Hello,

We build and rent out fleets for night-time drone shows. We need a new light-show quadcopter drone, made for us under contract, at 60,000 a year. Each aircraft is one coloured pixel, seen from below and from all sides. It is a middle-priced product: crews handle it roughly, but we buy thousands at a time.

It may be at most 350 mm square, 140 mm high and 650 g. It must fly for 18 minutes at an average draw of 92 W, and hold its place to a few centimetres in a 10 m/s wind. Expect dew, light rain and air up to 40 °C. A bump at 1 m/s against a neighbour or a wall should not break a propeller. If control is lost, the rotors must stop and the aircraft must come down at no more than 6 m/s.

It takes off from our launch case, and lands and charges there. It rests on a flat deck with a central pocket 220 by 90 mm and 60 mm deep, its length running left to right. We cut soft guides in the pocket to your outline. Two sprung terminals stand 236 mm apart on the front-to-rear centre line and touch 8.5 mm above the deck, with 1 mm of travel either way. They give 16.9 V at 2 A. Crews also put aircraft down on open ground, so it must stand by itself on a slope of 10 degrees.

Our ground station uses 2.4 GHz Wi-Fi, with 915 MHz as a backup. Crews set up single aircraft from the front with a 38 kHz infrared remote. Our workshop must be able to change a worn battery without soldering.

The maker would be a normal electronics contract factory. It has board assembly, machining, sheet metal and printing in house, and suppliers for castings, forgings, mouldings, rubber, springs, wire goods, motors and cells.

Regards,
Fleet engineering

**Design reasoning**

## What the case and the show fix

I budget 615 g, so the weight is 0.615 × 9.81 = 6.0 N, or 1.5 N a rotor. On 150 cm² of side area with a drag coefficient of 1, a 10 m/s wind pushes with 0.5 × 1.2 × 10² × 0.015 = 0.9 N. That barely raises the thrust needed, but gusts and climbing call for about twice the weight.

In normal use, the hardest load from below is a landing on a floor. At 0.5 m/s, stopped within 0.5 mm, the peak is 0.615 × 0.5² / 0.0005 = 308 N.

The case fixes the underside. Whatever rests on the deck must lie 8.5 mm below two contacts 236 mm apart. Everything lower must hang in the pocket.

## Rotors, and a battery that fits between them

The motors stand 165 mm apart and carry 130 mm propellers directly. Propellers of 150 mm would save power, but with their guards they would fill the whole 350 mm. The smaller ones give 310 mm and leave 20 mm a side.

The charger's 16.9 V suits four lithium cells in series. Four 18650 cells of 3 Ah hold 4 × 3.6 × 3 = 43.2 Wh. Using 80%, they give 34.6 / 92 = 0.38 h. Cells of 2.4 Ah would give just 0.30 h, with nothing over for the true draw, which is above 92 W. The cells bear 25 A, and full thrust takes 22 A for seconds.

Only 35 mm separates neighbouring propeller discs. Two cells side by side, with holder and hull, would be about 43 mm wide and lie in the propellers' wash. I stack them instead, in pods 31 mm wide and 48 mm high that run left and right from the hub. The pods narrow upward and pass 5 mm from the blade tips. The pack sits 20 mm left of centre, which frees the right pod's end for the parachute.

## Guards that leave the pods alone

A full ring round each propeller would reach to 10 mm from the centre line, where the pod is still 12.5 mm wide to each side. So there are two guards, front and rear, each running round the outside of two propellers. If the rails ended beside the motors, they would leave 165 mm open on the left and right, where a neighbour's corner could reach the blades. So each end runs on round its propeller, to 45 degrees past the side, and has a spoke of its own. A neighbour's rounded corner then rests on both rails. The 55 mm between them lets out the parachute, whose hatch is 31 mm wide. The rail is 3.1 by 4 mm, at blade height, and clears the tips by at least 4.3 mm. Glass-filled nylon (PA6-GF30) gives stiffness at that section. The motor screws hold each guard's hubs, and a post on a strut carries its middle.

## The lamp is the foot

Legs under the motors would throw shadows. Long enough to clear the lamp, they would also lift the contacts far above the case's terminals. So the aircraft stands on its lamp, an opal polycarbonate bowl under the hub.

The centre of mass is estimated at 68.5 mm up and 4.4 mm left. The bowl's wall runs down into a ring of 20 mm radius, so the aircraft tips at atan((20 − 4.4) / 68.5) = 13 degrees on its worst side. The floor inside the ring is raised 0.4 mm, so a bowed moulding doesn't rock. At 308 N, the bowl's four screw bosses bear on 40 mm² and see 8 MPa, or 31 MPa if one takes it all, against about 60 at yield. The collar passes this load to the lower shell's 1.2 mm floor, whose bending has yet to be worked out.

In the case, the lamp and pods hang in the pocket. A keel under each strut rests on the deck at z 51, and the contact tips are at z 59.5.

The lamp draws up to 0.9 A at 14.4 V, or 13 W. Its board sits on a forged 6061 collar with fins and pins in outside air. Forging suits this alloy, which conducts better than the usual die-casting ones. Milling then cuts the seat, rim, boss tops, slot and holes.

## Two shells for hull, arms and pods

At 60,000 a year, injection moulding pays for its tools. PC-ABS shells with 1.2 mm walls meet at z 65.5 and form hub, arms, struts and pods in one. Limb sides lean 10 degrees, which is ample draft. Slides form the pod ends. Full thrust bends an arm by only 3.1 N × 77 mm = 0.24 N m at the hub, where it is a closed box about 20 mm deep. Its flats alone, 12 mm² each, would see 240 / (12 × 18.5) = 1.1 MPa, and PC-ABS yields at about 50.

## What each motor must give

| | Hover | Full thrust |
|---|---|---|
| Thrust | 1.5 N | 3.1 N |
| Speed | 11,500 rpm | 16,500 rpm |
| Torque | 0.016 N m | 0.032 N m |
| Current | 2.7 A | 5.4 A |

The bought 1804 outrunner turns 1,600 rpm a volt, so it gives 60 / (2π × 1,600) = 0.006 N m an ampere. It bears 4 A continuously in its propeller's wash and 8 A for seconds. Four rotors lift 12.4 N, 2.1 times the weight. Two ball bearings carry each shaft. The left rotors work 4.4 / 82.5 = 5% harder than the mean.

## Coming down after a failure

A canopy 720 mm across has 0.41 m². With a drag coefficient of 1.1, the aircraft sinks at √(2 × 6.0 / (1.2 × 0.41 × 1.1)) = 4.7 m/s; at a poor 0.75 it is 5.7 m/s, or 5.9 in air at 40 °C. An ejector on top of the turret would put a steel spring and a servo by the satellite antenna, so it fires sideways from the right pod.

The spring starts at 15 N and works over 35 mm: 15 × 0.035 / 2 = 0.26 J. The hatch lets go at about 6 N. A servo cam holds the sled's hook. The hook pulls through the cam's axis, so the spring can't open it. Release is estimated at 0.021 N m, against the servo's 0.035 stalled, or about 0.031 on the reserve. That is thin: dirt could hold the latch shut, and the aircraft would fall on people. Before release, the servo must give 2 × 0.021 = 0.042 N m on the reserve, and may need more room and current. The pod's slope leaves only 0.3 mm beside the present case, so the latch's layout and the reserve have to be worked out together with a stronger servo.

A supervisor on the power board, with its own reserve, brakes the rotors first. They stand after 0.2 s and the latch opens at 0.3 s, so the lines meet still blades.

## Boards, wires and water

The satellite receiver and its ceramic antenna sit highest, in the turret cap, with two compasses under the board. The cells are joined as a figure of eight so that their fields cancel there. The flight board sits below on four silicone dampers. The power board stands upright behind the pack. An infrared receiver looks forward through a dark window.

Three AWG24 silicone leads run through each arm to the power board, and AWG16 brings the battery current. The front leads cross over the pack in a tunnel formed in the deck below the turret. Vents round the turret have a rain baffle behind them. Dams in the arms hold back water from the motor wells, and drains let it out. The boards are to be varnished.

## Building and servicing it

The upper shell is the base. Contacts, antennas and key board go in first, then guards and motors, and then the power and flight boards. The pack follows, already welded and switched off, then the parachute cartridge. The lamp is built onto the lower shell, which closes the hull with twelve screws; two more go up through the guard posts. Turret cap and propellers come last.

To change a battery, the workshop takes off the end cap, hatch and lower shell, unplugs the lamp, lifts out the parachute cartridge and pulls the pack's two plugs. A motor change does need a soldering iron, because plugs for twelve phase leads would cost room and mass.

## Check against the brief

- **Size:** met; 310 by 310 by 124 mm, of 350 by 350 by 140.
- **Mass:** to be weighed. A tally with wires and screws comes to about 615 g, under 650. A stronger servo and stiffer guards must stay within the 35 g left, and the flight time allows only about 5 g of that. Whatever they add beyond it has to be saved elsewhere. The model has neither of these changes yet.
- **Flight time:** 18 minutes is not shown and is to be tested; the average draw of 92 W is missed. At 92 W the pack lasts 22.6 minutes, but the true draw is higher. Hovering with the lamp dark would take about 88 W at 550 g, so at 615 g it takes 88 × (615 / 550)^1.5 = 104 W. With all colours full on throughout, 34.6 / (104 + 13) = 0.295 h is 17.7 minutes, which is short. So the flight board must hold the lamp's average over a flight to 10 W, which isn't in the model yet, and 34.6 / (104 + 10) = 0.303 h gives 18.2. At 620 g, hovering takes 88 × (620 / 550)^1.5 = 105 W, which leaves just 18.0. At 650 g it takes 113 W, and 34.6 / (113 + 10) = 0.281 h is 16.9 minutes, which is short. Worn cells or a heavier aircraft eat into the 20% held back, so it must be flown at the final mass. With 1% to spare on an estimated draw, mass or hover power must fall, or the cells must hold more. The buyer has still to say whether 92 W is a limit.
- **Wind and position:** a steady 10 m/s takes √(6.0² + 0.9²) = 6.1 of the 12.4 N. In gusts the left rotors limit level thrust to 12.4 / 1.05 = 11.8 N, just under twice the weight, so that reserve needs working out; accuracy is to be tested.
- **Light:** downward and sideways view met, as the bowl ends at z 33 and the pods start at z 43.5; brightness to be tested.
- **Slope of 10 degrees:** met by calculation, 13 at worst. Beyond that it falls onto a pod, a strut or a guard.
- **Bumps:** not met. A flat wall or a neighbour meets the guards first, on all sides, but a hard knock may bend the rail across the 4.3 mm to the blades. At 1 m/s the aircraft carries 0.615 × 1² / 2 = 0.31 J. Reckoned as a straight beam of 115 mm between two spokes, the rail gives about 6 N/mm and would bend √(2 × 310 / 6) = 10 mm. Before release, it must be stiff enough for 1 m/s. Its section, its spokes and its distance from the blades have to be worked out, and add mass, which also shortens the flight.
- **Rotor stop, and descent under 6 m/s:** not met while the latch's servo is too weak to rely on. The rest is to be tested; no sum proves that a canopy opens, or that its lines stay clear of the guards' ends.
- **Case:** heights and spacing met, and 196 by 72 by 51 mm hangs in the pocket's 220 by 90 by 60; charging is to be tested. The keels are only 8.6 mm wide and the balance lies 4.4 mm left, so the pocket's guides must steady the aircraft as well as centre it.
- **Rain, dew and 40 °C:** to be tested. The motors are open, and full thrust is for seconds only.
- **Radio links and remote:** all fitted; range to be tested.
- **Battery change without soldering:** met.
- **Rough handling:** not shown; what drops and grips do to arms, guards and lamp has to be calculated and tested.
- **Cost:** not costed; suppliers' prices at 60,000 a year must show whether it is middle-priced.

design.py (build123d, millimetres) builds the pieces and their assembly, and ends with product, the parts list, where each made piece names the folder of its shop programs. Its other words: bodies: what moves as one, the first standing still; joins: how the copies of a body hold; joints: a tree, each at 0 in the pose drawn; after: joints that move first; holds_by: the pair that keeps a setting, or hand, or load; stops: copies that meet at the end of a range; springs: their two ends; cables: drawn only; order: each copy with the way it comes from, and how far; show: about six seconds of the product at work; comes_out: pulls right out; limbs: a latch, tab or flap that bends as part of its piece; yearly: how many are made in a year; spec: the ratings, loads, sizes and flows of such a product; drives: what moves each axis; balances: it walks, flies, swims or balances; harnesses: wires and cables with their ends, holds and runs, cut to length. Part 1 of 2:

FILE: design.py
"""Light-show quadcopter: two moulded shells with battery pods, four guarded rotors, antenna turret and lamp."""

import functools
import math

from build123d import *


# Shells
PART = 65.5  # height of the parting line
WALL = 1.2
LEAN = 10  # of the sides of arms, struts and pods
HUB_R, RIM_R, RIM_Z = 39.5, 36.2, 93.5
NECK_R, NECK_Z = 33.5, 40
DECK_Z = 87.2
WELL_R = 35  # inside the rim
HATCH, HATCH_Y = (23, 13), 18  # cable and air openings in deck and tray
TUNNEL_W, TUNNEL_Z = 13, 88.6  # takes the front leads over the pack
DRAIN, DRAIN_R, DAM_AT = 1.6, 31, 30
LIP_H, LIP_OUT, LIP_IN = 1.2, 1.5, 2.4
# Limbs, as rows of: place along it, half width at the parting, height, half width of the flat
ARM_ANGLE = 43
ARM_TOP = [(8, 8, 5.6, 5), (86, 9.6, 14.8, 5)]
ARM_LOW = [(8, 8, 4.5, 5), (86, 9.6, 6.2, 5.6)]
ARM_STEP, ARM_FLAT_Z, ARM_STEP_SLOPE = 18.5, 71, 40
STRUT_TOP = [(32, 9.9, 11.7, 6.4), (126, 6.9, 3.4, 4.8)]
STRUT_LOW = [(32, 9.9, 6.2, 6), (126, 6.9, 4.4, 4.1)]
STRUT_TIP, STRUT_NOSE = 124, 4.4
BEVEL_Y, BEVEL_SLOPE = 118.5, 25
KEEL, KEEL_Y, KEEL_Z = (11, 8.6), 79.5, 51  # the block under each strut
POD_X = 95
POD_TOP = [(-POD_X, 15.5, 26, 3.5), (POD_X, 15.5, 26, 3.5)]
POD_LOW = [(-POD_X, 15.5, 22, 5.5), (POD_X, 15.5, 22, 5.5)]
POD_MID = 67.5
END_CAP_T, END_SCREW = 3, 19
POD_SCREW, POD_BOSS = (88, 12.3), 5.4
ARM_SCREWS, ARM_SCREW_SIDE = (21, 66), 4
GAUGE_X, GAUGE_PITCH = -85, 2.7
WINDOW, WINDOW_Z, WINDOW_BACK = 8.6, 81.5, 34.5
KEY, KEY_Y = (8.6, 8), -62
ARROW, ARROW_Y = (6, 7), -69
POST_Y, POST_Z, POST_TOP, POST_SEAT_Z = 111, 71, 81, 63
POST_HEAD = (5.8, 3.4)
CONTACT_Y, CONTACT_Z = 118, 64.5  # they meet sprung terminals in the launch case, whose pocket takes the lamp
SEAT_Z = PART - WALL  # under the heads of the shell screws
# Bosses for thread-forming screws of 2 and 1.6: outside, pilot, clearance, recess
BOSS, PILOT, CLEAR, RECESS = 4.2, 1.6, 2.2, 4.2
SMALL_BOSS, SMALL_PILOT, SMALL_CLEAR, SMALL_RECESS = 3.6, 1.25, 1.8, 3.4

# Rotors
MOTOR = 82.5  # half the spacing
CORNERS = {"front left": (-1, -1), "front right": (1, -1), "rear right": (1, 1), "rear left": (-1, 1)}
BLADE_ANGLES = (0, 86, 128, 32)
CUP_TOP, CUP_BOTTOM, CUP_R_TOP, CUP_R_BOTTOM = 71.5, 57.5, 12.2, 13.6
MOTOR_Z, MOTOR_PCD, MOTOR_BASE_H = 67, 12, 3.4  # four M2 on 12
MOTOR_BASE_R, MOTOR_TONGUE, MOTOR_RING_H = 8.5, (4, 5, 0.7), 1.3  # pilot and key
HAND_DOT = (1.6, 0.2)  # on the clockwise propellers and their arms
BELL_R, BELL_LOW, BELL_TOP = 12, 5, 14
BEARING_Z, CLIP_Z = (2.5, 7.9), 2.08
PROP_HUB, PROP_H, PROP_SCREWS = 12.4, 5, 6
# Blade rows: radius, leading edge y and z, trailing edge y and z, thickness
BLADE = [(4, 3.6, 4, -3.6, 1.4, 1.8), (9, 5.6, 4.3, -6.6, 0.9, 1.7), (15, 7.4, 4.5, -8.8, -0.9, 1.6),
         (23, 8.6, 4.6, -8.3, -1.5, 1.5), (35, 9.2, 4.6, -5.7, -0.3, 1.3), (49, 8.1, 4.5, -3.3, 1.8, 1.1),
         (58, 5.8, 4.3, -2.7, 2.6, 1), (62.5, 3, 3.9, -2.9, 2.8, 0.9), (65, -1, 3.3, -3.3, 2.9, 0.8)]
BLADE_EDGE = 0.5  # land on both edges

# Guards
RAIL = [(15, POST_Y), (31, 140), (63, 153.5), (103, 153.5), (135.5, 135.5), (153.5, 102), (153.5, 53), (129, 28.5)]  # ends clear of the parachute's way out
RAIL_W, RAIL_LOW, RAIL_TOP = 3.1, 82.2, 86.2
RAIL_MID = (RAIL_LOW + RAIL_TOP) / 2
SPOKE_TOP = [(10.6, PART), (13, PART), (39, 66.5), (69.5, 77.5)]  # from the motor's axis, height
SPOKE_LOW = [(10.6, 60.5), (40, 61.8), (72, 73.3)]
SPOKE_W = 3

# Turret
CAP = [(RIM_R, RIM_Z), (36.1, 94.6), (30.5, 100.3), (27.7, 119), (26.2, 121.4), (25.7, 121.4)]
CAP_TOP, CAP_FLAT_R = 124, 22
CAP_SCREW_R, CAP_SEAT_Z = 32.5, 95.5
CAP_KEY, CAP_KEY_R, CAP_KEY_ANGLE, CAP_KEY_Z = 3, 31.3, 15, 95.5  # clocks tray and cap
VENTS, VENT_PITCH, VENT_W, VENT_HALF, GRILLE_PLAY = 18, 7, 3.3, 64, 0.15
TRAY_T, BAFFLE_R, BAFFLE_Z = 1, 28.6, 93
DECK_SCREW = (20.5, 13.3)
STACK = 30.5  # flight controller mounting square
DAMPER_Z, DAMPER_H = 92.5, 5.2
FLIGHT_R, FLIGHT_Z, FLIGHT_T = 27, 94.5, 1.2
RECEIVER_R, RECEIVER_Z, RECEIVER_T, RECEIVER_SCREW_R = 26, 110, 1.2, 22
FEED, FEED_HOLE = (0, -8), 1  # for the patch antenna's pin

# Lamp
FOOT_R = 20  # the ring that the aircraft stands on
FOOT_W, FOOT_H, FOOT_RAMP = 2, 0.4, 1.2  # the lamp's floor is raised within the ring
LAMP = [(FOOT_R + 1, 0.6), (25.5, 10.5), (29, 20), (31, 27)]
LAMP_FLOOR_R, LAMP_FLOOR_Z = FOOT_R - 1.1, FOOT_H + 1.3  # inside
LAMP_INSIDE = [(LAMP_FLOOR_R + 1, LAMP_FLOOR_Z + 0.6), (24.3, 11), (27.8, 20.4), (29.7, 27.3)]
LAMP_RIM_R, LAMP_RIM_Z = 34.3, 33.2
COLLAR_R, COLLAR_Z, COLLAR_T, FINS = 33, 32, 2.1, 40
COLLAR_SCREW, LAMP_SCREW_R, LED_SCREW_R = (15, 23.5), 26.8, 19
LED_R, LED_T, LED_LEADS_Y = 24, 1.2, 23.5
COLLAR_THREAD, COLLAR_DRILLED, LED_THREAD, LED_DRILLED = 5.5, 6.3, 4, 5
FIN_TOP = NECK_Z - 0.2  # the shell bears on the bosses alone
PIN_D, PIN_PITCH, PIN_RINGS, PIN_CLEAR = 1.6, 4, (6, 10, 14, 18, 22, 26), 5.2  # cooling pins behind the fins
LEAD_SLOT, KERB_W, KERB_Z, LEAD_GASKET = (15.6, 5), 2.2, 39, (3, 1.5)  # for the lamp's plug and leads
LED_TAB, THERMAL_FLAT = (8.4, LED_LEADS_Y + 2.6), LED_LEADS_Y - LEAD_SLOT[1] / 2
THERMAL_T, THERMAL_GAP = 0.3, 0.25
GASKET_D, GASKET_T, GASKET_GAP = (59.6, 65.8), 1.5, 1.2

# Battery, power board and parachute, all
CELL_D, CELL_L, CELL_SHOULDER = 18.4, 65, 63.8  # 18650
PACK_X, PACK_Z, ROW, CELL_GAP = -20.3, 64.95, 9.85, 1.7  # the pack's middle; from it to the cells' axes and inner ends
CELL_Z, CELL_END = (PACK_Z - ROW, PACK_Z + ROW), CELL_GAP + CELL_L
STRIP_T, STRIP_W, STRIP_R, STRIP_PLAY, SLOT_W = 0.2, 8, 0.5, 0.1, 0.6
TAG_W, TAG_OUT = 2.2, 1  # solder tags, and how far they stand through their boards
TROUGH, SLEEVE, SLEEVE_RIM, SLEEVE_END = 9.3, 10.4, 4, 68.2
SLEEVE_TOP = CELL_Z[1] + SLEEVE
SADDLES, PACK_PLAY = (-45, 42), 0.15
PAD, PAD_X = (20, 8, 1.2), 22
THERMISTOR, THERMISTOR_X, THERMISTOR_ANGLE = (6, 2.4, 1), -48, 35
POWER_Y, POWER_Z, POWER_T, POWER_SCREW_X, POWER_POST = 15.9, 60.5, 1.6, 26.3, (4, 4.4, 3)  # at its screws
POWER_HALF = [(26.5, -14), (29, -11.5), (29, 22)]
BMS_OUTLINE = [(-9, -15.5), (49, -15.5), (49, -4), (71.5, -4), (71.5, 8.5), (49, 8.5), (49, 15.5), (-9, 15.5)]
BMS_T, BMS_SCREWS = 1.2, [(0, 0), (68.8, 5.5)]
GAUGE_BOARD, GAUGE_T = (-5.7, 13, 5.5), 0.8  # its ends and half width
KEY_BOARD, KEY_BOARD_Y, KEY_BOARD_Z, KEY_BOARD_T, KEY_SCREWS = (10.6, 35), -67, 66, 1, 29
SWITCH_H, KEY_GAP = 1.9, 0.25
TUBE_X, TUBE_FLOOR, TUBE_WALL = 56.6, 1.6, 1.5
TUBE_L = POD_SCREW[0] - POD_BOSS / 2 - 0.15 - TUBE_X
SPRING_D, SPRING_WIRE, SPRING_COILS, SPRING_L, SPRING_FREE = 15.2, 0.95, 6, 11.5, 46.5  # 15 N, 0.26 J
SPRING_BORE, SPRING_CUP = 15.9, 17.66  # the sled's cup, inside and outside; the coils widen as the spring is cocked
SERVO, SERVO_OFFSET, SERVO_EARS = (8.2, 16, 14), -4, 22
SPLINE, SPLINE_FLAT, SPLINE_H = 3.6, 1.4, 3
LATCH_X, LATCH_Y, LATCH_Z = TUBE_X - SERVO[0] / 2, 3.6, 62.4
SERVO_END = LATCH_Y + SERVO_OFFSET + SERVO[1] / 2
CAM_R, CAM_Z = (2.4, 3.4, 4), (0.4, 3.8, 6.8)  # radii of its dwell, ramp tip and outside; heights of its foot, floor and wall
CAM_ARC = (-90, -15, 40)  # the ramp's tip, and both ends of the dwell
CAM_RELIEF = (4.5, 7.2, 0.4)  # in the back of the tube's floor: width, height from the servo's top, depth
STEM, HOOK_D, HOOK_L, LATCH_PLAY = 3, 2.4, 1.7, 0.2
STEM_UP, RISER = LATCH_Z + CAM_Z[2] + LATCH_PLAY + STEM / 2 - POD_MID, (-3, 0)  # from the pod's middle
SLED_X, CUP_FLOOR, RUNNER_IN = TUBE_X + TUBE_FLOOR, 1.6, 19
BAY_L = POD_X + END_CAP_T - WALL - SLED_X
HOOK_AT = LATCH_X + CAM_R[0] - LATCH_PLAY - HOOK_D / 2 - SLED_X
# The hatch's barbed tongue and the pod's bead, as depth in the pod and height from its middle
CATCH = [(-2, 21.3), (9, 21.42), (9, 22.1), (7.7, 22.72), (7.4, 22.72), (6.75, 22.3), (-2, 22.3)]
BEAD, CATCH_W = [(7.8, 23), (6.8, 22.35), (6.3, 22.35), (4.8, 23)], 4.4
CONTACT = [(0, -5), (1.3, -5), (1.9, -4.4), (1.9, 0), (1, 0), (1, 3), (0.7, 3.3), (0, 3.3)]
RADIO_Y = 48

# Plugs and wire pads, in each board's coordinates, and their pins
PHASE_PITCH, MOTOR_COLUMNS, PAD_ROW, KEY_LEADS_Y = 4.5, (0.5, -0.5, -1.5, 1.5), -12, -67
MOTOR_PADS, CHARGE_PADS = ([(3 * PHASE_PITCH * k, PAD_ROW) for k in columns] for columns in (MOTOR_COLUMNS, (0, 1)))
POWER_PLUGS = {"battery": (-13.5, 19), "data": (-0.4, 8.2), "latch": (-2.6, -6.2), "link": (9.5, 1), "lamp": (10.5, -6.2)}
FLIGHT_PLUGS = {"link": (0, 20.2), "radio": (7, 14), "key": (5.5, -21.2), "infrared": (5.5, -15), "wifi": (-6, -14), "receiver": (0, -19)}
BMS_PADS = {"GND": (31.3, -2.5), "VBAT": (36.3, -2.5), "data": (42, 0), "gauge": (-7.4, 1.8), "thermistor": (-7.4, -5)}
GAUGE_LEADS = (10.5, 0)
LAMP_NETS = ["VLAMP", "VLAMP", "GND", "GND", "RED", "GREEN", "BLUE", "WHITE", "NTC"]
LINK_NETS = ["+5V", "GND", "ESC1", "ESC2", "ESC3", "ESC4", *LAMP_NETS[4:], "SCL", "SDA", "RUN", "KEY"]
DATA_NETS = ["KEY", "SDA", "SCL"]
GAUGE_NETS = ["+3V3", "LIGHT1", "LIGHT2", "LIGHT3", "LIGHT4", "VC1"]
RECEIVER_NETS = ["+3V3", "GND", "GNSS_TX", "GNSS_RX", "SCL", "SDA"]
RADIO_NETS = ["+5V", "GND", "RADIO_TX", "RADIO_RX"]
KEY_NETS = ["+3V3", "GND", "KEY", "ARROW"]
LATCH_NETS = ["VSAFE", "GND", "FIRE"]
INFRARED_NETS = ["+3V3", "GND", "IR"]

UP = (Align.CENTER, Align.CENTER, Align.MIN)
DOWN = (Align.CENTER, Align.CENTER, Align.MAX)


def tan(degrees):
    return math.tan(math.radians(degrees))


def polar(r, degrees):
    return r * math.cos(math.radians(degrees)), r * math.sin(math.radians(degrees))


def ring_of(r, count, start=0):
    return [polar(r, start + k * 360 / count) for k in range(count)]


def four(x, y):
    return [(sx * x, sy * y) for sx, sy in CORNERS.values()]


def arm_place(corner):
    """At the motor's axis on the floor, with x toward the hub."""
    (sx, sy), (dx, dy) = corner, polar(1, ARM_ANGLE)
    return Pos(sx * MOTOR, sy * MOTOR) * Rot(0, 0, math.degrees(math.atan2(-sy * dy, -sx * dx)))


def arm_point(corner, along, aside=0, z=0):
    """A point so far from the motor, and so far toward the nearer strut."""
    return tuple((arm_place(corner) * Pos(along, -aside * corner[0] * corner[1], z)).position)


def strut_roof(y):
    (y0, _, h0, _), (y1, _, h1, _) = STRUT_TOP
    return PART + h0 + (h1 - h0) * (abs(y) - y0) / (y1 - y0)


ARMS = [arm_place(c) for c in CORNERS.values()]
STRUTS = [Rot(0, 0, -90), Rot(0, 0, 90)]
HALF_TURNS = [Rot(0, 0, 0), Rot(0, 0, 180)]
STRUT_SLOPE = math.degrees(math.atan(strut_roof(0) - strut_roof(1)))
ARM_BOSSES = [arm_place(c) * Pos(s, -ARM_SCREW_SIDE * c[0] * c[1]) * Rot(0, 0, -90 * c[0] * c[1]) for c in CORNERS.values() for s in ARM_SCREWS]
POD_BOSSES = [Pos(x, y) * Rot(0, 0, math.copysign(90, y)) for x, y in four(*POD_SCREW)]
POSTS = [(0, -POST_Y), (0, POST_Y)]
CONTACTS = [(0, -CONTACT_Y), (0, CONTACT_Y)]
KEY_BOSSES = [(0, KEY_BOARD_Y + k * KEY_SCREWS / 2) for k in (-1, 1)]
GAUGE_LIGHTS = [(k - 1.5) * GAUGE_PITCH for k in range(4)]
CAP_SCREWS = ring_of(CAP_SCREW_R, 6)
MOTOR_SCREWS = ring_of(MOTOR_PCD / 2, 4, 45)
CAP_KEY_AT = polar(CAP_KEY_R, CAP_KEY_ANGLE)
RECEIVER_SCREWS = [polar(RECEIVER_SCREW_R, a) for a in (90, 235, 305)]  # uneven, so that the compasses fit one way only
POWER_SCREWS = [(-POWER_SCREW_X, 0), (POWER_SCREW_X, 0)]
COLLAR_SCREWS = four(*COLLAR_SCREW)
LAMP_SCREWS = ring_of(LAMP_SCREW_R, 4, 45)
LED_SCREWS = ring_of(LED_SCREW_R, 3, 30)
PACK = Pos(PACK_X, 0, PACK_Z) * Rot(90, 0, 0)  # y up, z forward
POWER_SEAT = Location(Plane((0, POWER_Y, POWER_Z), x_dir=(-1, 0, 0), z_dir=(0, 1, 0)))
TAB_SLOTS = [(x, y, STRIP_W) for x, y in four(CELL_GAP - STRIP_T / 2, ROW)]  # place and width of each strip in its board
LINK_SLOT = (CELL_END + STRIP_T / 2, 0, TAG_W)
BRIDGE_SLOT = (PACK_X - LINK_SLOT[0] - GAUGE_X, (TAG_W - STRIP_W) / 2, TAG_W)


def peg(d, root, tip, draft=0.6):
    """A round boss or core pin along z: d across at its tip, wider toward its root."""
    radii = (d / 2 + abs(tip - root) * tan(draft), d / 2)[:: 1 if tip > root else -1]
    base = Plane.XY.offset(min(root, tip))
    return Solid.make_cone(*radii, abs(tip - root), base) if draft else Solid.make_cylinder(d / 2, abs(tip - root), base)


def bore(d, z0, z1):
    return peg(d, z0, z1, 0)


def outline(points, z=0, radius=0):
    wire = Wire.make_polygon([(x, y, z) for x, y in points])
    return Face(wire).fillet_2d(radius, wire.vertices()).outer_wire() if radius else wire


def faceted(rings, radius=0):
    """A solid of flat faces through rings of points; the edges that run from ring to ring are rounded."""
    sides = [[a[k - 1], a[k], b[k], b[k - 1]] for a, b in zip(rings, rings[1:]) for k in range(len(a))]
    solid = Solid(Shell([Face(Wire.make_polygon(points)) for points in (rings[0], *sides, rings[-1])])).fix()
    middles = [(Vector(side[1]) + Vector(side[2])) / 2 for side in sides]
    return solid.fillet(radius, [e for e in solid.edges() if any((e @ 0.5 - m).length < 0.001 for m in middles)]) if radius else solid


def rib(length, width, root, tip, at=(0, 0), draft=0.6, radius=0):
    """A rib or pocket along z: length by width at its tip, larger toward its root."""
    grown = ((root, abs(tip - root) * tan(draft)), (tip, 0))
    return faceted([[(at[0] + x, at[1] + y, z) for x, y in four(length / 2 + g, width / 2 + g)] for z, g in grown], radius)


def turned(points):
    """A solid of revolution from (radius, height) points."""
    return Solid.revolve(Face(Wire.make_polygon([(r, 0, z) for r, z in points])), 360, Axis.Z)


def side_view(points, width=40):
    """A prism across y from (x, z) points."""
    return Solid.extrude(Face(Wire.make_polygon([(x, -width / 2, z) for x, z in points])), (0, width, 0))


def lead_slot(z0, z1, grow=0, draft=0):
    """The slot for the lamp's leads, or a kerb round it."""
    with BuildPart() as p:
        with BuildSketch(Plane.XY.offset(z0)), Locations((0, LED_LEADS_Y)):
            SlotOverall(LEAD_SLOT[0] + 2 * grow, LEAD_SLOT[1] + 2 * grow)
        extrude(amount=z1 - z0, taper=draft)
    return p.part


def limb_points(half, high, flat, inset=0, past=0):
    """The six corners of a half shell's section: leaning sides, facets at 45 degrees, a flat."""
    half, high, flat = half - inset / math.cos(math.radians(LEAN)), high - inset, flat - inset * tan(22.5)
    knee = (flat + high - half) / (1 - tan(LEAN))
    right = [(half + past * tan(LEAN), -past), (half - knee * tan(LEAN), knee), (flat, high)]
    return right + [(-y, z) for y, z in reversed(right)]


def limb(rows, side, inset=0):
    """An arm, strut or pod along x, above (side 1) or below (-1) the parting line and a little past it."""
    solid = faceted([[(x, y, PART + side * z) for y, z in limb_points(*sizes, inset, 2)] for x, *sizes in rows])
    ridges = [e for e in solid.edges() if abs((e % 0).X) > 0.1 and all((v.Z - PART) * side > 0 for v in e.vertices())]
    return solid if inset else solid.fillet(1.3, ridges)


def arm(side, inset=0):
    """A limb whose top steps down to a flat beside the motor."""
    x, z = ARM_STEP + inset * tan(ARM_STEP_SLOPE / 2), ARM_FLAT_Z - inset
    step = side_view([(0, z), (x, z), (x + 5 / tan(ARM_STEP_SLOPE), z + 5), (0, z + 5)])
    return limb(ARM_TOP, side, inset) - step if side > 0 else limb(ARM_LOW, side, inset)


def strut(side, inset=0):
    """A limb that ends in a blunt, faceted nose, with a bevel on top and a keel block below."""
    def ring(high):
        back = inset + high * tan(LEAN if side > 0 else 25)
        x, y = STRUT_TIP - back, STRUT_NOSE - back * tan(22.5)
        return [(u, v, PART + side * high) for u, v in ((0, -15), (x + y - 15, -15), (x, -y), (x, y), (x + y - 15, 15), (0, 15))]

    body = limb(STRUT_TOP if side > 0 else STRUT_LOW, side, inset) & faceted([ring(-3), ring(15)])
    if side < 0:
        return body + rib(KEEL[0] - 2 * inset, KEEL[1] - 2 * inset, PART - 2, KEEL_Z + inset, (KEEL_Y, 0), radius=1.6 - inset)
    z = strut_roof(BEVEL_Y) - inset / math.cos(math.radians(BEVEL_SLOPE))
    return body - side_view([(BEVEL_Y - 3, z + 3 * tan(BEVEL_SLOPE)), (BEVEL_Y + 9, z - 9 * tan(BEVEL_SLOPE)), (BEVEL_Y + 9, z + 3)])


def hub(side, inset=0, end=None):
    r1, z1 = (RIM_R, RIM_Z) if side > 0 else (NECK_R, NECK_Z)
    heights = (PART - 2 * side, end or z1)
    wall = [(HUB_R - inset + (r1 - HUB_R) * (z - PART) / (z1 - PART), z) for z in heights]
    return turned([(0, heights[0]), *wall, (0, heights[1])])


def motor_cup(inset=0, top=CUP_TOP):
    r_top = CUP_R_BOTTOM + (CUP_R_TOP - CUP_R_BOTTOM) * (top - CUP_BOTTOM) / (CUP_TOP - CUP_BOTTOM)
    return turned([(0, CUP_BOTTOM), (CUP_R_BOTTOM - inset, CUP_BOTTOM), (r_top - inset, top), (0, top)])


def motor_well():
    return peg(21.6, CUP_TOP + 1, MOTOR_Z, 1)


@functools.cache
def skin(side):
    """The outside of the upper or lower shell, with the limbs blended into the hub."""
    with BuildPart() as p:
        add(hub(side))
        add(limb(POD_TOP if side > 0 else POD_LOW, side))
        with Locations(*ARMS):
            add(arm(side))
        with Locations(*STRUTS):
            add(strut(side))
        ends = (PART - 2 * side, RIM_Z, NECK_Z)
        roots = [e for f in p.faces().filter_by(GeomType.CONE) for e in f.edges() if e.geom_type != GeomType.LINE and all(abs(e.center().Z - z) > 0.01 for z in ends)]
        fillet(roots, 1.2)
        split(bisect_by=Plane.XY.offset(PART), keep=Keep.TOP if side > 0 else Keep.BOTTOM)
    return p.part


@functools.cache
def room(side, inset=WALL):
    """The hollow of the upper or lower shell."""
    with BuildPart() as p:
        add(limb(POD_TOP if side > 0 else POD_LOW, side, inset))
        if side > 0:
            add(rib(2 * (WELL_R + inset), 40, RIM_Z, DECK_Z - inset, draft=2), mode=Mode.SUBTRACT)
        add(hub(side, inset, DECK_Z - inset if side > 0 else NECK_Z + inset))
        with Locations(*ARMS):
            add(arm(side, inset))
        with Locations(*STRUTS):
            add(strut(side, inset))
    return p.part


def vent_wedge(play=0):
    """The sector of the rim that the front grille fills; its ends slope."""
    x, y = polar(45, VENT_HALF - 90)
    corners = [(0, -play), (-x, y - play), (-x, -50), (x, -50), (x, y - play)]
    return Solid.extrude(Face(outline(corners, DECK_Z)), (0, 3.5, RIM_Z - DECK_Z))


def spoke_places(corner):
    sx, sy = corner
    return [Pos(sx * MOTOR, sy * MOTOR) * Rot(0, 0, a) for a in (90 - 90 * sx, 90 * sy, 90 - 90 * sx - 45 * sx * sy)]


def cup_notches(reach=14.5):
    """Gaps in the motor cups' skirts: under each arm, and for the guard's spokes."""
    wide = rib(reach - 6, 2 * ARM_TOP[0][1] + 0.5, CUP_BOTTOM, PART, ((reach + 6) / 2, 0))
    narrow = rib(5, SPOKE_W, CUP_BOTTOM, PART, (12, 0))
    return [a * wide for a in ARMS] + [s * narrow for c in CORNERS.values() for s in spoke_places(c)]


def key_shapes(play, z0, z1):
    w, l = ARROW[0] / 2 + 1.6 * play, ARROW[1] + 2.4 * play
    arrow = outline([(-w, ARROW_Y + play), (0, ARROW_Y - l), (w, ARROW_Y + play)], z0, 0.6 + play)
    key = outline([(x, KEY_Y + y) for x, y in four(KEY[0] / 2 + play, KEY[1] / 2 + play)], z0, 2 + play)
    return [Solid.extrude(Face(w), (0, 0, z1 - z0)) for w in (key, arrow)]


def window_prism(play=0):
    return Pos(0, 0, WINDOW_Z) * Rot(90, 0, 0) * rib(WINDOW - play, WINDOW - play, WINDOW_BACK, HUB_R + 1, draft=0, radius=0.6)


def end_pilot(side):
    return Pos(0, 0, POD_MID + side * END_SCREW) * Rot(0, 90, 0) * bore(SMALL_PILOT, -POD_X - 1, -POD_X + 4.1)


def power_pilots():
    return [POWER_SEAT * Pos(at) * bore(PILOT, -POWER_POST[1] - 0.5, 1) for at in POWER_SCREWS]


def tunnel_room():
    return rib(TUNNEL_W, 2 * HATCH_Y - HATCH[1] + 3, DECK_Z - 2, TUNNEL_Z, draft=2)


def pod_ribs(side):
    """Saddles and end stops for the pack, a stop for the parachute tube and a bead for its hatch"""
    root, z, reach = RIM_Z if side > 0 else NECK_Z, CELL_Z[side > 0], SLEEVE_END + PACK_PLAY + WALL / 2
    with BuildPart() as p:
        with Locations(*[(x, 0) for x in SADDLES]):
            add(rib(0.9, 40, root, z + side * 4.5))
        add(PACK * sleeve_back(PACK_PLAY), mode=Mode.SUBTRACT)
        add(Pos(0, 0, z) * Rot(0, 90, 0) * bore(CELL_D + 1, -POD_X, POD_X), mode=Mode.SUBTRACT)
        with Locations((PACK_X - reach, 0)), GridLocations(0, 2 * GAUGE_BOARD[2] + 11, 1, 2):
            add(rib(WALL, 10, root, z - side * 4.5))
        add(rib(WALL, 40, root, z + 4.5 if side > 0 else POD_MID - 19.5, (PACK_X + reach, 0)))
        add(rib(1, 20, root, POD_MID + side * 19.5, (TUBE_X - 0.65, 0)))
        add(side_view([(POD_X - depth, POD_MID + side * high) for depth, high in BEAD], 12))
    return p.part


def upper_fittings():
    """Bosses and ribs inside the upper shell"""
    with BuildPart() as p:
        for places, d in ((ARM_BOSSES, BOSS), (POD_BOSSES, SMALL_BOSS)):
            with Locations(*places):
                add(peg(d, RIM_Z, PART))
                add(rib(5, 2.4, RIM_Z, PART, (3, 0)))
        with Locations(*POSTS):
            add(peg(BOSS, RIM_Z, PART))
        with Locations(*CONTACTS):
            add(peg(BOSS, RIM_Z, CONTACT_Z))
        with Locations(*KEY_BOSSES):
            add(peg(SMALL_BOSS, RIM_Z, KEY_BOARD_Z + KEY_BOARD_T))
        with Locations(*four(*DECK_SCREW)):
            add(peg(BOSS, RIM_Z, DECK_Z - 5.8))
        add(rib(6, SMALL_BOSS, RIM_Z, POD_MID + END_SCREW - 1.9, (-POD_X + 1, 0)))
        add(pod_ribs(1))
        with Locations((0, POWER_Y - 1)), GridLocations(2 * POWER_SCREW_X + 12, 0, 2, 1):  # webs of the power board's posts
            add(rib(12, 1, RIM_Z, PART + 2))
        add(room(1, WALL / 2), mode=Mode.INTERSECT)
        wide, deep, foot = POWER_POST
        with Locations(*POWER_SCREWS):
            add(rib(wide, deep, DECK_Z - WALL / 2, POWER_Z - foot, (0, POWER_Y - deep / 2 - foot * tan(0.6))))
    return p.part


def motor_seat():
    """A ring that centres the motor's base, with a gap for its tongue"""
    r, top = MOTOR_BASE_R + 0.08, MOTOR_Z + MOTOR_RING_H
    with BuildPart() as p:
        add(turned([(3, PART), (11, PART), (11, top), (r + 0.5, top), (r, top - 0.5), (r, MOTOR_Z), (3, MOTOR_Z)]))
        add(rib(8, MOTOR_TONGUE[1] + 0.15, top, MOTOR_Z, (r, 0), 8), mode=Mode.SUBTRACT)
        add(rib(4, 2 * ARM_TOP[0][1] - 3, PART, top, (r + 3, 0)), mode=Mode.SUBTRACT)  # the seat drains here
    return p.part


@functools.cache
def make_upper_shell():
    with BuildPart() as p:
        add(skin(1))
        with Locations(*ARMS):
            add(motor_cup())
            add(motor_cup(WALL, PART), mode=Mode.SUBTRACT)
            add(motor_well(), mode=Mode.SUBTRACT)
        with Locations(*POSTS):
            add(peg(8.6, POST_Z - 2, POST_Z, 8))
        add(room(1), mode=Mode.SUBTRACT)
        add(cup_notches(), mode=Mode.SUBTRACT)
        add(upper_fittings())
        # Well for the tray, gaps for the grilles, bosses for the cap
        add(peg(2 * WELL_R, RIM_Z, DECK_Z), mode=Mode.SUBTRACT)
        for turn in HALF_TURNS:
            add(turn * vent_wedge(), mode=Mode.SUBTRACT)
        with Locations(*CAP_SCREWS):
            add(peg(SMALL_BOSS, DECK_Z, CAP_SEAT_Z - WALL))
            add(bore(SMALL_PILOT, DECK_Z + 1, CAP_SEAT_Z), mode=Mode.SUBTRACT)
        # Key post, tunnel and hatches
        with Locations(CAP_KEY_AT):
            add(peg(CAP_KEY, DECK_Z, CAP_KEY_Z))
        add(rib(TUNNEL_W + 2 * WALL, 2 * HATCH_Y - HATCH[1] - 0.4, DECK_Z, TUNNEL_Z + WALL, draft=2))
        add(tunnel_room(), mode=Mode.SUBTRACT)
        with Locations((0, HATCH_Y), (0, -HATCH_Y)):
            add(rib(*HATCH, DECK_Z + 1, DECK_Z - 2, radius=2), mode=Mode.SUBTRACT)
        with Locations(*four(*DECK_SCREW)):
            add(bore(PILOT, DECK_Z - 4.6, DECK_Z), mode=Mode.SUBTRACT)
        # Motor seats
        with Locations(*ARMS):
            add(motor_seat())
            add(bore(6, PART, MOTOR_Z), mode=Mode.SUBTRACT)
            with Locations(*MOTOR_SCREWS):
                add(bore(CLEAR, PART, MOTOR_Z), mode=Mode.SUBTRACT)
        with Locations(*ARMS[0::2]), Locations((ARM_STEP - 3, 0, ARM_FLAT_Z)):
            add(peg(HAND_DOT[0], 0, HAND_DOT[1], 30))
        # Screw holes
        with Locations(*ARM_BOSSES):
            add(bore(PILOT, PART, PART + 5.4), mode=Mode.SUBTRACT)
        with Locations(*POD_BOSSES):
            add(bore(SMALL_PILOT, PART, PART + 5.4), mode=Mode.SUBTRACT)
        with Locations(*POSTS):
            add(bore(SMALL_CLEAR, PART, POST_Z), mode=Mode.SUBTRACT)
        with Locations(*CONTACTS):
            add(bore(1.94, CONTACT_Z, CONTACT_Z + 3.6), mode=Mode.SUBTRACT)
        with Locations(*KEY_BOSSES):
            add(bore(SMALL_PILOT, KEY_BOARD_Z, KEY_BOARD_Z + 5.5), mode=Mode.SUBTRACT)
        add(end_pilot(1), mode=Mode.SUBTRACT)
        add(power_pilots(), mode=Mode.SUBTRACT)
        # Key, arrow, window and charge lights
        add(key_shapes(0.15, PART + 5, PART + 12), mode=Mode.SUBTRACT)
        add(window_prism(), mode=Mode.SUBTRACT)
        with Locations(*[(GAUGE_X + x, 0) for x in GAUGE_LIGHTS]):
            add(bore(1.7, DECK_Z, RIM_Z), mode=Mode.SUBTRACT)
    return p.part


def plan(inset, z0, z1, taper=0, longer=0):
    """The shells' outline at the parting, set in, as a prism from z0 to z1, where it is set in by taper more."""
    def bar(rows, x0, x1):
        (a, wa, *_), (b, wb, *_) = rows
        return faceted([[(x, s * (wa + (wb - wa) * (x - a) / (b - a) - inset - t), z) for x, s in ((x0 + t, -1), (x1 - t, -1), (x1 - t, 1), (x0 + t, 1))]
                        for z, t in ((z0, 0), (z1, taper))])

    with BuildPart() as p:
        add(turned([(0, z0), (HUB_R - inset, z0), (HUB_R - inset - taper, z1), (0, z1)]))
        add(bar(POD_LOW, -POD_SCREW[0] - longer, POD_SCREW[0] + longer))
        with Locations(*ARMS):
            add(bar(ARM_LOW, ARM_SCREWS[0] - longer, ARM_LOW[1][0]))
        with Locations(*STRUTS):
            add(bar(STRUT_LOW, STRUT_LOW[0][0], POST_Y - 7 + longer))
    return p.part


def lower_fittings():
    """Ledge, bosses and ribs inside the lower shell"""
    with BuildPart() as p:
        add(plan(0, PART, PART - 9, -0.1))
        add(plan(LIP_IN, PART + LIP_H, PART - 10, 0.12, 2), mode=Mode.SUBTRACT)
        with Locations(*ARM_BOSSES):
            add(peg(RECESS + 2.1, NECK_Z, PART, 0.55))
        with Locations(*POD_BOSSES):
            add(peg(POD_BOSS, NECK_Z, PART, 0.55))
        with Locations(*POSTS):
            add(peg(SMALL_RECESS + 2, PART - 6, PART))
        add(rib(6, SMALL_BOSS, NECK_Z, POD_MID - END_SCREW + 1.9, (-POD_X + 1, 0)))
        add(pod_ribs(-1))
        with Locations(*ARMS):  # dams keep water from the motor wells out of the hub
            add(rib(1, 20, NECK_Z, PART - 0.5, (DAM_AT, 0)))
        add(room(-1, WALL / 2), mode=Mode.INTERSECT)
        add(lead_slot(NECK_Z + WALL, NECK_Z + 2 * WALL, WALL))
    return p.part


def drains():
    """Before each dam, in the keels and round the neck's floor"""
    return [*(at * Pos(DAM_AT - 2, 0) * bore(DRAIN, PART - 7, PART - 2) for at in ARMS),
            *(at * Pos(KEEL_Y, 0) * bore(DRAIN, KEEL_Z, KEEL_Z + WALL) for at in STRUTS),
            *(Pos(at) * bore(DRAIN, NECK_Z, NECK_Z + WALL) for at in ring_of(DRAIN_R, 4, 180 / FINS))]


def screw_recesses():
    """The pockets for the screw heads in the lower shell's underside."""
    pockets = [at * peg(d, NECK_Z, SEAT_Z, 0.55) for places, d in ((ARM_BOSSES, RECESS), (POD_BOSSES, SMALL_RECESS)) for at in places]
    return pockets + [Pos(at) * peg(SMALL_RECESS, NECK_Z, POST_SEAT_Z) for at in POSTS]


def shell_lip():
    with BuildPart() as p:
        add(plan(LIP_OUT, PART, PART + LIP_H, 0.1))
        add(plan(LIP_IN, PART + LIP_H, PART - 10, 0.12, 2), mode=Mode.SUBTRACT)
        with Locations(*ARM_BOSSES, *POD_BOSSES):
            add(rib(10, 8, PART + 2, PART), mode=Mode.SUBTRACT)
    return p.part


@functools.cache
def make_lower_shell():
    with BuildPart() as p:
        add(skin(-1))
        add(room(-1), mode=Mode.SUBTRACT)
        add(lower_fittings())
        add(shell_lip())
        add(lead_slot(NECK_Z, NECK_Z + 2 * WALL), mode=Mode.SUBTRACT)
        add(drains(), mode=Mode.SUBTRACT)
        with Locations(*ARMS):
            add(motor_cup(-0.2), mode=Mode.SUBTRACT)
        add(screw_recesses(), mode=Mode.SUBTRACT)
        with Locations(*ARM_BOSSES):
            add(bore(CLEAR, SEAT_Z, PART), mode=Mode.SUBTRACT)
        with Locations(*POD_BOSSES):
            add(bore(SMALL_CLEAR, SEAT_Z, PART), mode=Mode.SUBTRACT)
        with Locations(*POSTS):
            add(bore(SMALL_CLEAR, POST_SEAT_Z, PART), mode=Mode.SUBTRACT)
        with Locations(*CONTACTS):
            add(bore(4, PART - 6, PART - 2), mode=Mode.SUBTRACT)
        with Locations(*COLLAR_SCREWS):
            add(bore(CLEAR, NECK_Z, NECK_Z + WALL), mode=Mode.SUBTRACT)
        add(end_pilot(-1), mode=Mode.SUBTRACT)
    return p.part


def pod_outline(inset, z):
    top = [(y, PART - POD_MID + h, z) for y, h in limb_points(*POD_TOP[0][1:], inset)]
    low = [(-y, PART - POD_MID - h, z) for y, h in limb_points(*POD_LOW[0][1:], inset)]
    return top + low[1:-1]


def pod_cover():
    """Closes a pod; z points out of it."""
    with BuildPart() as p:
        add(faceted([pod_outline(0, 0), pod_outline(0.05, END_CAP_T)], 1.3))
        chamfer(p.faces().sort_by(Axis.Z)[-1].edges(), 1)
        add(faceted([pod_outline(2.4, 0), pod_outline(2.45, END_CAP_T - WALL)], 1.3), mode=Mode.SUBTRACT)
        with Locations(*[Pos(s * 12.5, 4) * Rot(0, 0, s * LEAN) for s in (-1, 1)]):  # tongues
            add(rib(1.05, 7, END_CAP_T - WALL, -1.4, draft=1))
    return p.part


def make_end_cap():
    with BuildPart() as p:
        add(pod_cover())
        with Locations((0, END_SCREW), (0, -END_SCREW)):
            add(peg(6.2, END_CAP_T - WALL, 0))
            add(peg(SMALL_RECESS, END_CAP_T, 1.4), mode=Mode.SUBTRACT)
            add(bore(SMALL_CLEAR, 0, END_CAP_T), mode=Mode.SUBTRACT)
    return p.part


def make_parachute_hatch():
    """Snaps into the right pod, and lets go at about 6 N."""
    with BuildPart() as p:
        with BuildSketch(Plane.YZ):  # catches
            Polygon(*[(high, -depth) for depth, high in CATCH], align=None)
            mirror(about=Plane.YZ)
        extrude(amount=CATCH_W, both=True)
        add(rib(CATCH_W, 50, END_CAP_T, -10), mode=Mode.INTERSECT)
        add(pod_cover())
    return p.part


def make_vent_grille():
    with BuildPart() as p:
        add(hub(1, -0.25))
        add(peg(2 * WELL_R - 0.2, RIM_Z, DECK_Z - 1), mode=Mode.SUBTRACT)
        add(vent_wedge(GRILLE_PLAY), mode=Mode.INTERSECT)
        with PolarLocations(RIM_R, VENTS, -90 - (VENTS - 1) * VENT_PITCH / 2, VENTS * VENT_PITCH):
            add(rib(5, VENT_W, RIM_Z, DECK_Z + 1.1), mode=Mode.SUBTRACT)
        with Locations(*CAP_SCREWS[4:]):  # eyes round the cap's bosses
            add(peg(6, DECK_Z, DECK_Z + TRAY_T))
            add(bore(SMALL_BOSS + 0.3, DECK_Z, RIM_Z), mode=Mode.SUBTRACT)
    return p.part


def cap_room():
    return turned([(0, RIM_Z), (34.9, RIM_Z), (34.85, 94.2), (29.35, 99.8), (26.55, 118.6), (24.6, 121.2), (CAP_FLAT_R, CAP_TOP - WALL), (0, CAP_TOP - WALL)])


def cap_recesses():
    return [Pos(at) * peg(SMALL_RECESS, CAP[2][1] + 1, CAP_SEAT_Z) for at in CAP_SCREWS]


def make_antenna_cap():
    with BuildPart() as p:
        with BuildSketch(Plane.XZ):
            with BuildLine():
                Polyline((CAP_FLAT_R, CAP_TOP), (0, CAP_TOP), (0, RIM_Z), *CAP)
                TangentArc((CAP_FLAT_R, CAP_TOP), CAP[-1], tangent=(1, 0))
            make_face()
        outside = revolve(axis=Axis.Z)
        add(cap_room(), mode=Mode.SUBTRACT)
        for at in CAP_SCREWS:
            add(Pos(at) * peg(5.7, CAP[2][1], RIM_Z) & outside)
        add(cap_recesses(), mode=Mode.SUBTRACT)
        with Locations(*CAP_SCREWS):
            add(peg(SMALL_BOSS + 0.2, RIM_Z, CAP_SEAT_Z - WALL, 5), mode=Mode.SUBTRACT)
            add(bore(SMALL_CLEAR, RIM_Z, CAP_SEAT_Z), mode=Mode.SUBTRACT)
        for turn in range(60, 360, 60):  # in each wrong place one of these ribs lands on the key post
            add(Rot(0, 0, CAP_KEY_ANGLE + turn) * rib(6, 1, CAP[2][1], RIM_Z, (CAP_SCREW_R + 0.1, 0)) & outside)
        with Locations(*RECEIVER_SCREWS):
            add(peg(SMALL_BOSS, CAP_TOP - 0.9, RECEIVER_Z + RECEIVER_T))
            add(bore(SMALL_PILOT, RECEIVER_Z, RECEIVER_Z + 6.5), mode=Mode.SUBTRACT)
    return p.part


def make_board_tray():
    """Carries the flight board; its ring is the rain baffle behind the vents"""
    top = DECK_Z + TRAY_T
    with BuildPart() as p:
        add(turned([(0, DECK_Z), (WELL_R - 0.3, DECK_Z), (WELL_R - 0.3, top), (BAFFLE_R + 0.1, top), (BAFFLE_R, BAFFLE_Z),
                    (BAFFLE_R - 0.9, BAFFLE_Z), (BAFFLE_R - 1, top), (0, top)]))
        with Locations(*four(STACK / 2, STACK / 2)):
            add(peg(6, top, DAMPER_Z, 1))
            add(peg(3.4, DAMPER_Z, DAMPER_Z + DAMPER_H))
            add(peg(3.8, DECK_Z, DAMPER_Z - WALL, 1), mode=Mode.SUBTRACT)
            add(bore(SMALL_PILOT, DAMPER_Z - 0.3, DAMPER_Z + DAMPER_H), mode=Mode.SUBTRACT)
        with Locations((0, HATCH_Y), (0, -HATCH_Y)):
            add(rib(*HATCH, top, DECK_Z, radius=2), mode=Mode.SUBTRACT)
        with Locations(*CAP_SCREWS):
            add(bore(6.6, DECK_Z, top), mode=Mode.SUBTRACT)
        with Locations(*four(*DECK_SCREW)):
            add(bore(CLEAR, DECK_Z, top), mode=Mode.SUBTRACT)
        add(rib(TUNNEL_W + 2 * WALL + 0.6, 2 * HATCH_Y, top, DECK_Z), mode=Mode.SUBTRACT)
        with Locations(CAP_KEY_AT):
            add(bore(CAP_KEY + 0.5, DECK_Z, top), mode=Mode.SUBTRACT)
    return p.part


def make_board_damper():
    low, high = FLIGHT_Z - DAMPER_Z, FLIGHT_Z + FLIGHT_T - DAMPER_Z
    with BuildPart() as p:
        add(turned([(1.76, 0), (2.8, 0), (3.2, 0.8), (3.2, low), (2.5, low), (2.5, high), (3.2, high),
                    (3.2, DAMPER_H - 0.8), (2.6, DAMPER_H), (1.72, DAMPER_H)]))
    return p.part


def make_window():
    with BuildPart() as p:
        add(Pos(0, 0, WINDOW_Z - 0.5) * Rot(90, 0, 0) * rib(12, WINDOW + 1.2, WINDOW_BACK, HUB_R) & hub(1, WALL + 0.03))  # flange
        add(window_prism(0.1) & hub(1))
    return p.part


def make_light_pipe():
    """Four pillars, each over its own emitter, on a thin web; z = 0 is the inside of the pod's roof."""
    with BuildPart() as p:
        add(rib(10.6, 2.6, 0, -0.9, draft=1))
        with Locations(*[(x, 0) for x in GAUGE_LIGHTS]):
            add(peg(1.5, 0, WALL + 0.1, 1))
            add(peg(1.5, 0, -3.2, 1))
    return p.part


def roof_plane(lift):
    return Plane(Pos(0, KEY_Y, strut_roof(KEY_Y) + lift) * Rot(STRUT_SLOPE, 0, 0))


def keypad_arch():
    """The keypad stands on its two ends and bends between them"""
    foot = KEY_BOARD_Z + KEY_BOARD_T
    return rib(12, 19, foot, foot + SWITCH_H + 0.9, (0, KEY_BOARD_Y), 3)


def make_keypad():
    foot = KEY_BOARD_Z + KEY_BOARD_T
    with BuildPart() as p:
        add(rib(9.6, 23, foot, PART + 10, (0, KEY_BOARD_Y), radius=1))  # flange under the roof
        split(bisect_by=roof_plane(-WALL), keep=Keep.BOTTOM)
        add(key_shapes(0, foot, PART + 12))
        split(bisect_by=roof_plane(0.4), keep=Keep.BOTTOM)
        add(keypad_arch(), mode=Mode.SUBTRACT)
        with Locations((0, KEY_Y)):  # presses the switch
            add(peg(2.4, foot + 3, foot + SWITCH_H + KEY_GAP, 10))
    return p.part


def rail_section(at, way, stretch):
    """Ten-sided, widest at the mould's parting; stretched across a mitre."""
    w, h = RAIL_W / 2, (RAIL_TOP - RAIL_LOW) / 2
    right = [(w - 0.75, -h), (w - 0.06, 0.6 - h), (w, 0), (w - 0.06, h - 0.6), (w - 0.75, h)]
    across = Vector(-way.Y, way.X) * stretch
    return [at + across * u + Vector(0, 0, v) for u, v in right + [(-u, v) for u, v in reversed(right)]]


def rail():
    path = [Vector(-x, -y, RAIL_MID) for x, y in reversed(RAIL)] + [Vector(x, -y, RAIL_MID) for x, y in RAIL]
    ways = [(b - a).normalized() for a, b in zip(path, path[1:])]
    mitres = [(a + b).normalized() for a, b in zip(ways[:1] + ways, ways + ways[-1:])]
    return faceted([rail_section(at, m, 1 / m.dot(w)) for at, m, w in zip(path, mitres, ways + ways[-1:])])


def spoke():
    inner, outer = SPOKE_TOP[-1][0], SPOKE_LOW[-1][0]
    with BuildPart() as p:
        with BuildSketch(Plane.XZ):
            Polygon(*SPOKE_LOW, (outer + 0.3, RAIL_MID), (inner + 0.1, RAIL_MID), *reversed(SPOKE_TOP), align=None)
        extrude(amount=SPOKE_W, both=True)
        add(rib(200, SPOKE_W - 0.5, RAIL_TOP, CUP_BOTTOM), mode=Mode.INTERSECT)
    return p.part


def make_guard():
    """The front guard: a rail round two propellers, on six spokes from two hubs that sit in the motor cups."""
    front = list(CORNERS.values())[:2]
    with BuildPart() as p:
        add(rail())
        with Locations(*[s for c in front for s in spoke_places(c)]):
            add(spoke())
        with Locations(*ARMS[:2]):  # hubs
            add(peg(22.6, PART, CUP_BOTTOM, 1))
            add(peg(25.4, PART, CUP_BOTTOM) & rib(10, 2 * ARM_TOP[0][1], PART, CUP_BOTTOM, (10, 0)))
            add(peg(19.8, CUP_BOTTOM, PART - 1.5, 1), mode=Mode.SUBTRACT)
            add(bore(6, CUP_BOTTOM, PART), mode=Mode.SUBTRACT)
            with Locations(*MOTOR_SCREWS):
                add(bore(CLEAR, CUP_BOTTOM, PART), mode=Mode.SUBTRACT)
        with Locations(POSTS[0]):
            add(rib(*POST_HEAD, RAIL_MID, POST_TOP))
            add(turned([(0, POST_TOP), (1.9, POST_TOP), (2, RAIL_MID), (1.2, RAIL_TOP - 0.5), (0, RAIL_TOP - 0.5)]))
            add(bore(SMALL_PILOT, POST_TOP, RAIL_TOP - 0.7), mode=Mode.SUBTRACT)
    return p.part

def make_guard_post():
    high = POST_TOP - POST_Z
    with BuildPart() as p:
        add(peg(7, 0, 5, 9))
        add(rib(*POST_HEAD, 5, high, draft=1))
        add(rib(2.6, 6, high, high - 2, draft=1), mode=Mode.SUBTRACT)
        add(peg(4, 0, 3.6, 9), mode=Mode.SUBTRACT)
        add(bore(SMALL_CLEAR, 0, high), mode=Mode.SUBTRACT)
    return p.part


def camber_line(row):
    """Leading edge, middle and trailing edge of a blade section."""
    r, y0, z0, y1, z1, _ = row
    return Vector(r, y0, z0), Vector(r, (y0 + y1) / 2, (z0 + z1) / 2 + 0.04 * (y0 - y1)), Vector(r, y1, z1)


def blade_section(row):
    lifts = [Vector(0, 0, t / 2) for t in (BLADE_EDGE, row[-1], BLADE_EDGE)]
    top, low = ([p + lift * side for p, lift in zip(camber_line(row), lifts)] for side in (1, -1))
    return Wire([Edge.make_spline(top), Edge.make_line(top[2], low[2]), Edge.make_spline(low[::-1]), Edge.make_line(low[0], top[0])])


@functools.cache
def make_propeller_ccw():
    with BuildPart() as p:
        add(peg(PROP_HUB, 0, PROP_H))
        fillet(p.edges().filter_by(GeomType.CIRCLE).sort_by(Axis.Z)[-1], 0.5)
        with Locations(*HALF_TURNS):
            add(Solid.make_loft([blade_section(row) for row in BLADE]))
        with GridLocations(PROP_SCREWS, 0, 2, 1):
            add(peg(3.9, PROP_H + 1, PROP_H - 2), mode=Mode.SUBTRACT)
            add(bore(2.1, 0, PROP_H), mode=Mode.SUBTRACT)
        with GridLocations(0, 7.2, 1, 2):  # cored from below
            add(peg(2.8, 0, PROP_H - 1.4, 1), mode=Mode.SUBTRACT)
        add(turned([(0, 0), (1.3, 0), (1.03, 0.3), (1.03, 2.3), (0, 2.3)]), mode=Mode.SUBTRACT)  # on the 2 mm shaft
    return p.part


def make_propeller_cw():
    with BuildPart() as p:
        mirror(make_propeller_ccw(), about=Plane.XZ)
        with Locations((0, PROP_HUB / 3, PROP_H)):
            add(peg(HAND_DOT[0], 0, -HAND_DOT[1], 30), mode=Mode.SUBTRACT)
    return p.part


def lamp_room():
    seat = COLLAR_Z - GASKET_GAP
    with BuildPart() as p:
        with BuildSketch(Plane.XZ):
            with BuildLine():
                heel = TangentArc((LAMP_FLOOR_R, LAMP_FLOOR_Z), LAMP_INSIDE[0], tangent=(1, 0))
                Spline(*LAMP_INSIDE, tangents=(heel % 1, (0.25, 1)))
                Polyline(LAMP_INSIDE[-1], (30.8, seat), (COLLAR_R + 0.15, seat), (COLLAR_R + 0.25, LAMP_RIM_Z), (0, LAMP_RIM_Z), (0, LAMP_FLOOR_Z), heel @ 0)
            make_face()
        revolve(axis=Axis.Z)
    return p.part


def make_diffuser():
    """The lamp's bowl is also the aircraft's foot: its wall runs down into a ring."""
    with BuildPart() as p:
        with BuildSketch(Plane.XZ):
            with BuildLine():
                heel = TangentArc((FOOT_R, 0), LAMP[0], tangent=(1, 0))
                Spline(*LAMP, tangents=(heel % 1, (0.25, 1)))
                Polyline(LAMP[-1], (LAMP_RIM_R - 0.1, 30.6), (LAMP_RIM_R, LAMP_RIM_Z), (0, LAMP_RIM_Z),
                         (0, FOOT_H), (FOOT_R - FOOT_W - FOOT_RAMP, FOOT_H), (FOOT_R - FOOT_W, 0), heel @ 0)
            make_face()
        revolve(axis=Axis.Z)
        boss = peg(BOSS, 5, COLLAR_Z) + rib(5, 1.6, 5, COLLAR_Z - 1.5, (3, 0))
        add(lamp_room().cut(*[at * boss for at in PolarLocations(LAMP_SCREW_R, 4, 45)]), mode=Mode.SUBTRACT)
        with Locations(*LAMP_SCREWS):
            add(bore(PILOT, COLLAR_Z - 6.6, COLLAR_Z), mode=Mode.SUBTRACT)
    return p.part


def collar_pins():
    """Rings of cooling pins, clear of the screws and the kerb."""
    end = (LEAD_SLOT[0] - LEAD_SLOT[1]) / 2
    rings = [at for r in PIN_RINGS for at in ring_of(r, int(2 * math.pi * r / PIN_PITCH), 90)]
    return [(x, y) for x, y in rings if all(math.dist((x, y), at) > PIN_CLEAR for at in COLLAR_SCREWS + LAMP_SCREWS + LED_SCREWS)
            and math.hypot(max(abs(x) - end, 0), y - LED_LEADS_Y) > PIN_CLEAR + KERB_W]


def collar_forging(stock=0):
    """stock lies on the lamp's seat, the rim and the tall bosses."""
    top = COLLAR_Z + COLLAR_T
    with BuildPart() as p:
        add(peg(2 * (COLLAR_R + stock), COLLAR_Z - stock, top, 3 if stock else 0))
        with PolarLocations(COLLAR_R - 1.8, FINS):
            add(rib(2.6, 1.6, top, FIN_TOP, draft=3))
        with Locations(*collar_pins()):
            add(peg(PIN_D, top, FIN_TOP, 3))
        with Locations(*COLLAR_SCREWS):
            add(peg(5 - 2 * stock * tan(3), top, NECK_Z + stock, 3))
        with Locations(*LED_SCREWS):
            add(peg(4.4, top, FIN_TOP, 3))
        add(lead_slot(top, KERB_Z, KERB_W, 3))
    return p.part


def make_lamp_collar():
    with BuildPart() as p:
        add(collar_forging())
        add(lead_slot(COLLAR_Z, KERB_Z), mode=Mode.SUBTRACT)
        with Locations(*COLLAR_SCREWS):  # M2, blind
            add(bore(2, NECK_Z - COLLAR_THREAD, NECK_Z), mode=Mode.SUBTRACT)
            add(bore(PILOT, NECK_Z - COLLAR_DRILLED, NECK_Z), mode=Mode.SUBTRACT)
        with Locations(*LED_SCREWS):  # M2, blind
            add(bore(2, COLLAR_Z, COLLAR_Z + LED_THREAD), mode=Mode.SUBTRACT)
            add(bore(PILOT, COLLAR_Z, COLLAR_Z + LED_DRILLED), mode=Mode.SUBTRACT)
        with Locations(*LAMP_SCREWS):
            add(bore(CLEAR, COLLAR_Z, NECK_Z), mode=Mode.SUBTRACT)
    return p.part


def make_lead_gasket():
    """Seals the collar's kerb to the neck's floor"""
    wide, thick = LEAD_GASKET
    with BuildPart() as p:
        add(lead_slot(0, thick, wide))
        add(lead_slot(0, thick), mode=Mode.SUBTRACT)
    return p.part


def make_lamp_gasket():
    with BuildPart() as p:
        Cylinder(GASKET_D[1] / 2, GASKET_T, align=UP)
        Hole(GASKET_D[0] / 2)
    return p.part


def trough(x0, x1, y, levels):
    """From x0 to x1 in the pack, through levels of z and half height; its ends have draft."""
    return faceted([[((x0 + x1) / 2 + u, y + v, z) for u, v in four(abs(x1 - x0) / 2 + z * tan(0.6), half)] for z, half in levels])


def half_octagon(size, rim):
    """The levels of a trough that is widest at its rim."""
    flat = size * tan(22.5)
    return [(-size, flat), (-flat, size - (rim + flat) * tan(0.6)), (rim, size)]


def sleeve_back(grow=0):
    low, high = (trough(-SLEEVE_END, SLEEVE_END, y, half_octagon(SLEEVE + grow, SLEEVE_RIM + grow)) for y in (-ROW, ROW))
    return low + high


def sleeve_rooms():
    """A bed for each cell, the open front between the walls, and gaps for the end strips and the bridge's tag."""
    near, far, rooms = CELL_GAP - STRIP_T - STRIP_PLAY, CELL_END + STRIP_T + STRIP_PLAY, []
    for s in (-1, 1):
        rooms += [trough(s * near, s * far, y, half_octagon(TROUGH + 0.05, SLEEVE_RIM)) for y in (-ROW, ROW)]
        rooms.append(trough(s * near, s * far, 0, [(SLEEVE_RIM, 24), (SLEEVE + 1, 25)]))
        rooms.append(trough(s * (far - 1.4), s * far, 0, [(-STRIP_W / 2 - 0.3, 3), (SLEEVE_RIM, 3)]))
    return [*rooms, trough(-far, 1.4 - far, ROW + SLEEVE, [(STRIP_W / 2 - TAG_W - 0.3, 2), (SLEEVE_RIM, 2.2)])]


def make_battery_sleeve():
    """Cell holder, with a shelf between the rows and a wall at both ends of each cell"""
    end, half, front = SLEEVE_END + SLEEVE_RIM * tan(0.6), ROW + SLEEVE, SLEEVE - SLEEVE_RIM
    with BuildPart() as p:
        add(sleeve_back())
        add(faceted([[(x, y, SLEEVE_RIM + h) for x, y in four(end - h * tan(0.6), half - h)] for h in (0, front)]))
        for bed in sleeve_rooms():
            add(bed, mode=Mode.SUBTRACT)
        for s in (-1, 1):  # clear of the pod's screw bosses
            add(rib(6, 50, s * (SLEEVE + 1), s * CELL_D / 2, (-SLEEVE_END, 0)), mode=Mode.SUBTRACT)
        for at, root in zip(BMS_SCREWS, (-SLEEVE_RIM - 0.8, SLEEVE_RIM)):
            with Locations(at):
                add(peg(3.2, root, SLEEVE))
                add(bore(SMALL_PILOT, SLEEVE - 4.6, SLEEVE), mode=Mode.SUBTRACT)
    return p.part


def make_cell_pad():
    with BuildPart() as p:
        Box(*PAD, align=UP)
    return p.part


def strip_outline(kind):
    """The cell strips are flat; x is up and y to the rear."""
    w, t, long = STRIP_W / 2, TAG_W / 2, ROW + STRIP_W / 2
    front, top = -SLEEVE - BMS_T - TAG_OUT, ROW + SLEEVE + GAUGE_T + TAG_OUT
    return {"tab": [(-w, front), (w, front), (w, w), (-w, w)],
            "link": [(-long, -w), (-t, -w), (-t, front), (t, front), (t, -w), (long, -w), (long, w), (-long, w)],
            "bridge": [(-long, -w), (top, -w), (top, TAG_W - w), (long, TAG_W - w), (long, w), (-long, w)]}[kind]


def cell_strip(kind):
    with BuildPart() as p:
        with BuildSketch() as s:
            Polygon(*strip_outline(kind), align=None)
            fillet(s.vertices(), STRIP_R)
        extrude(amount=STRIP_T)
    return p.part


def make_cell_tab():
    """From a cell's inner end through the battery board."""
    return cell_strip("tab")
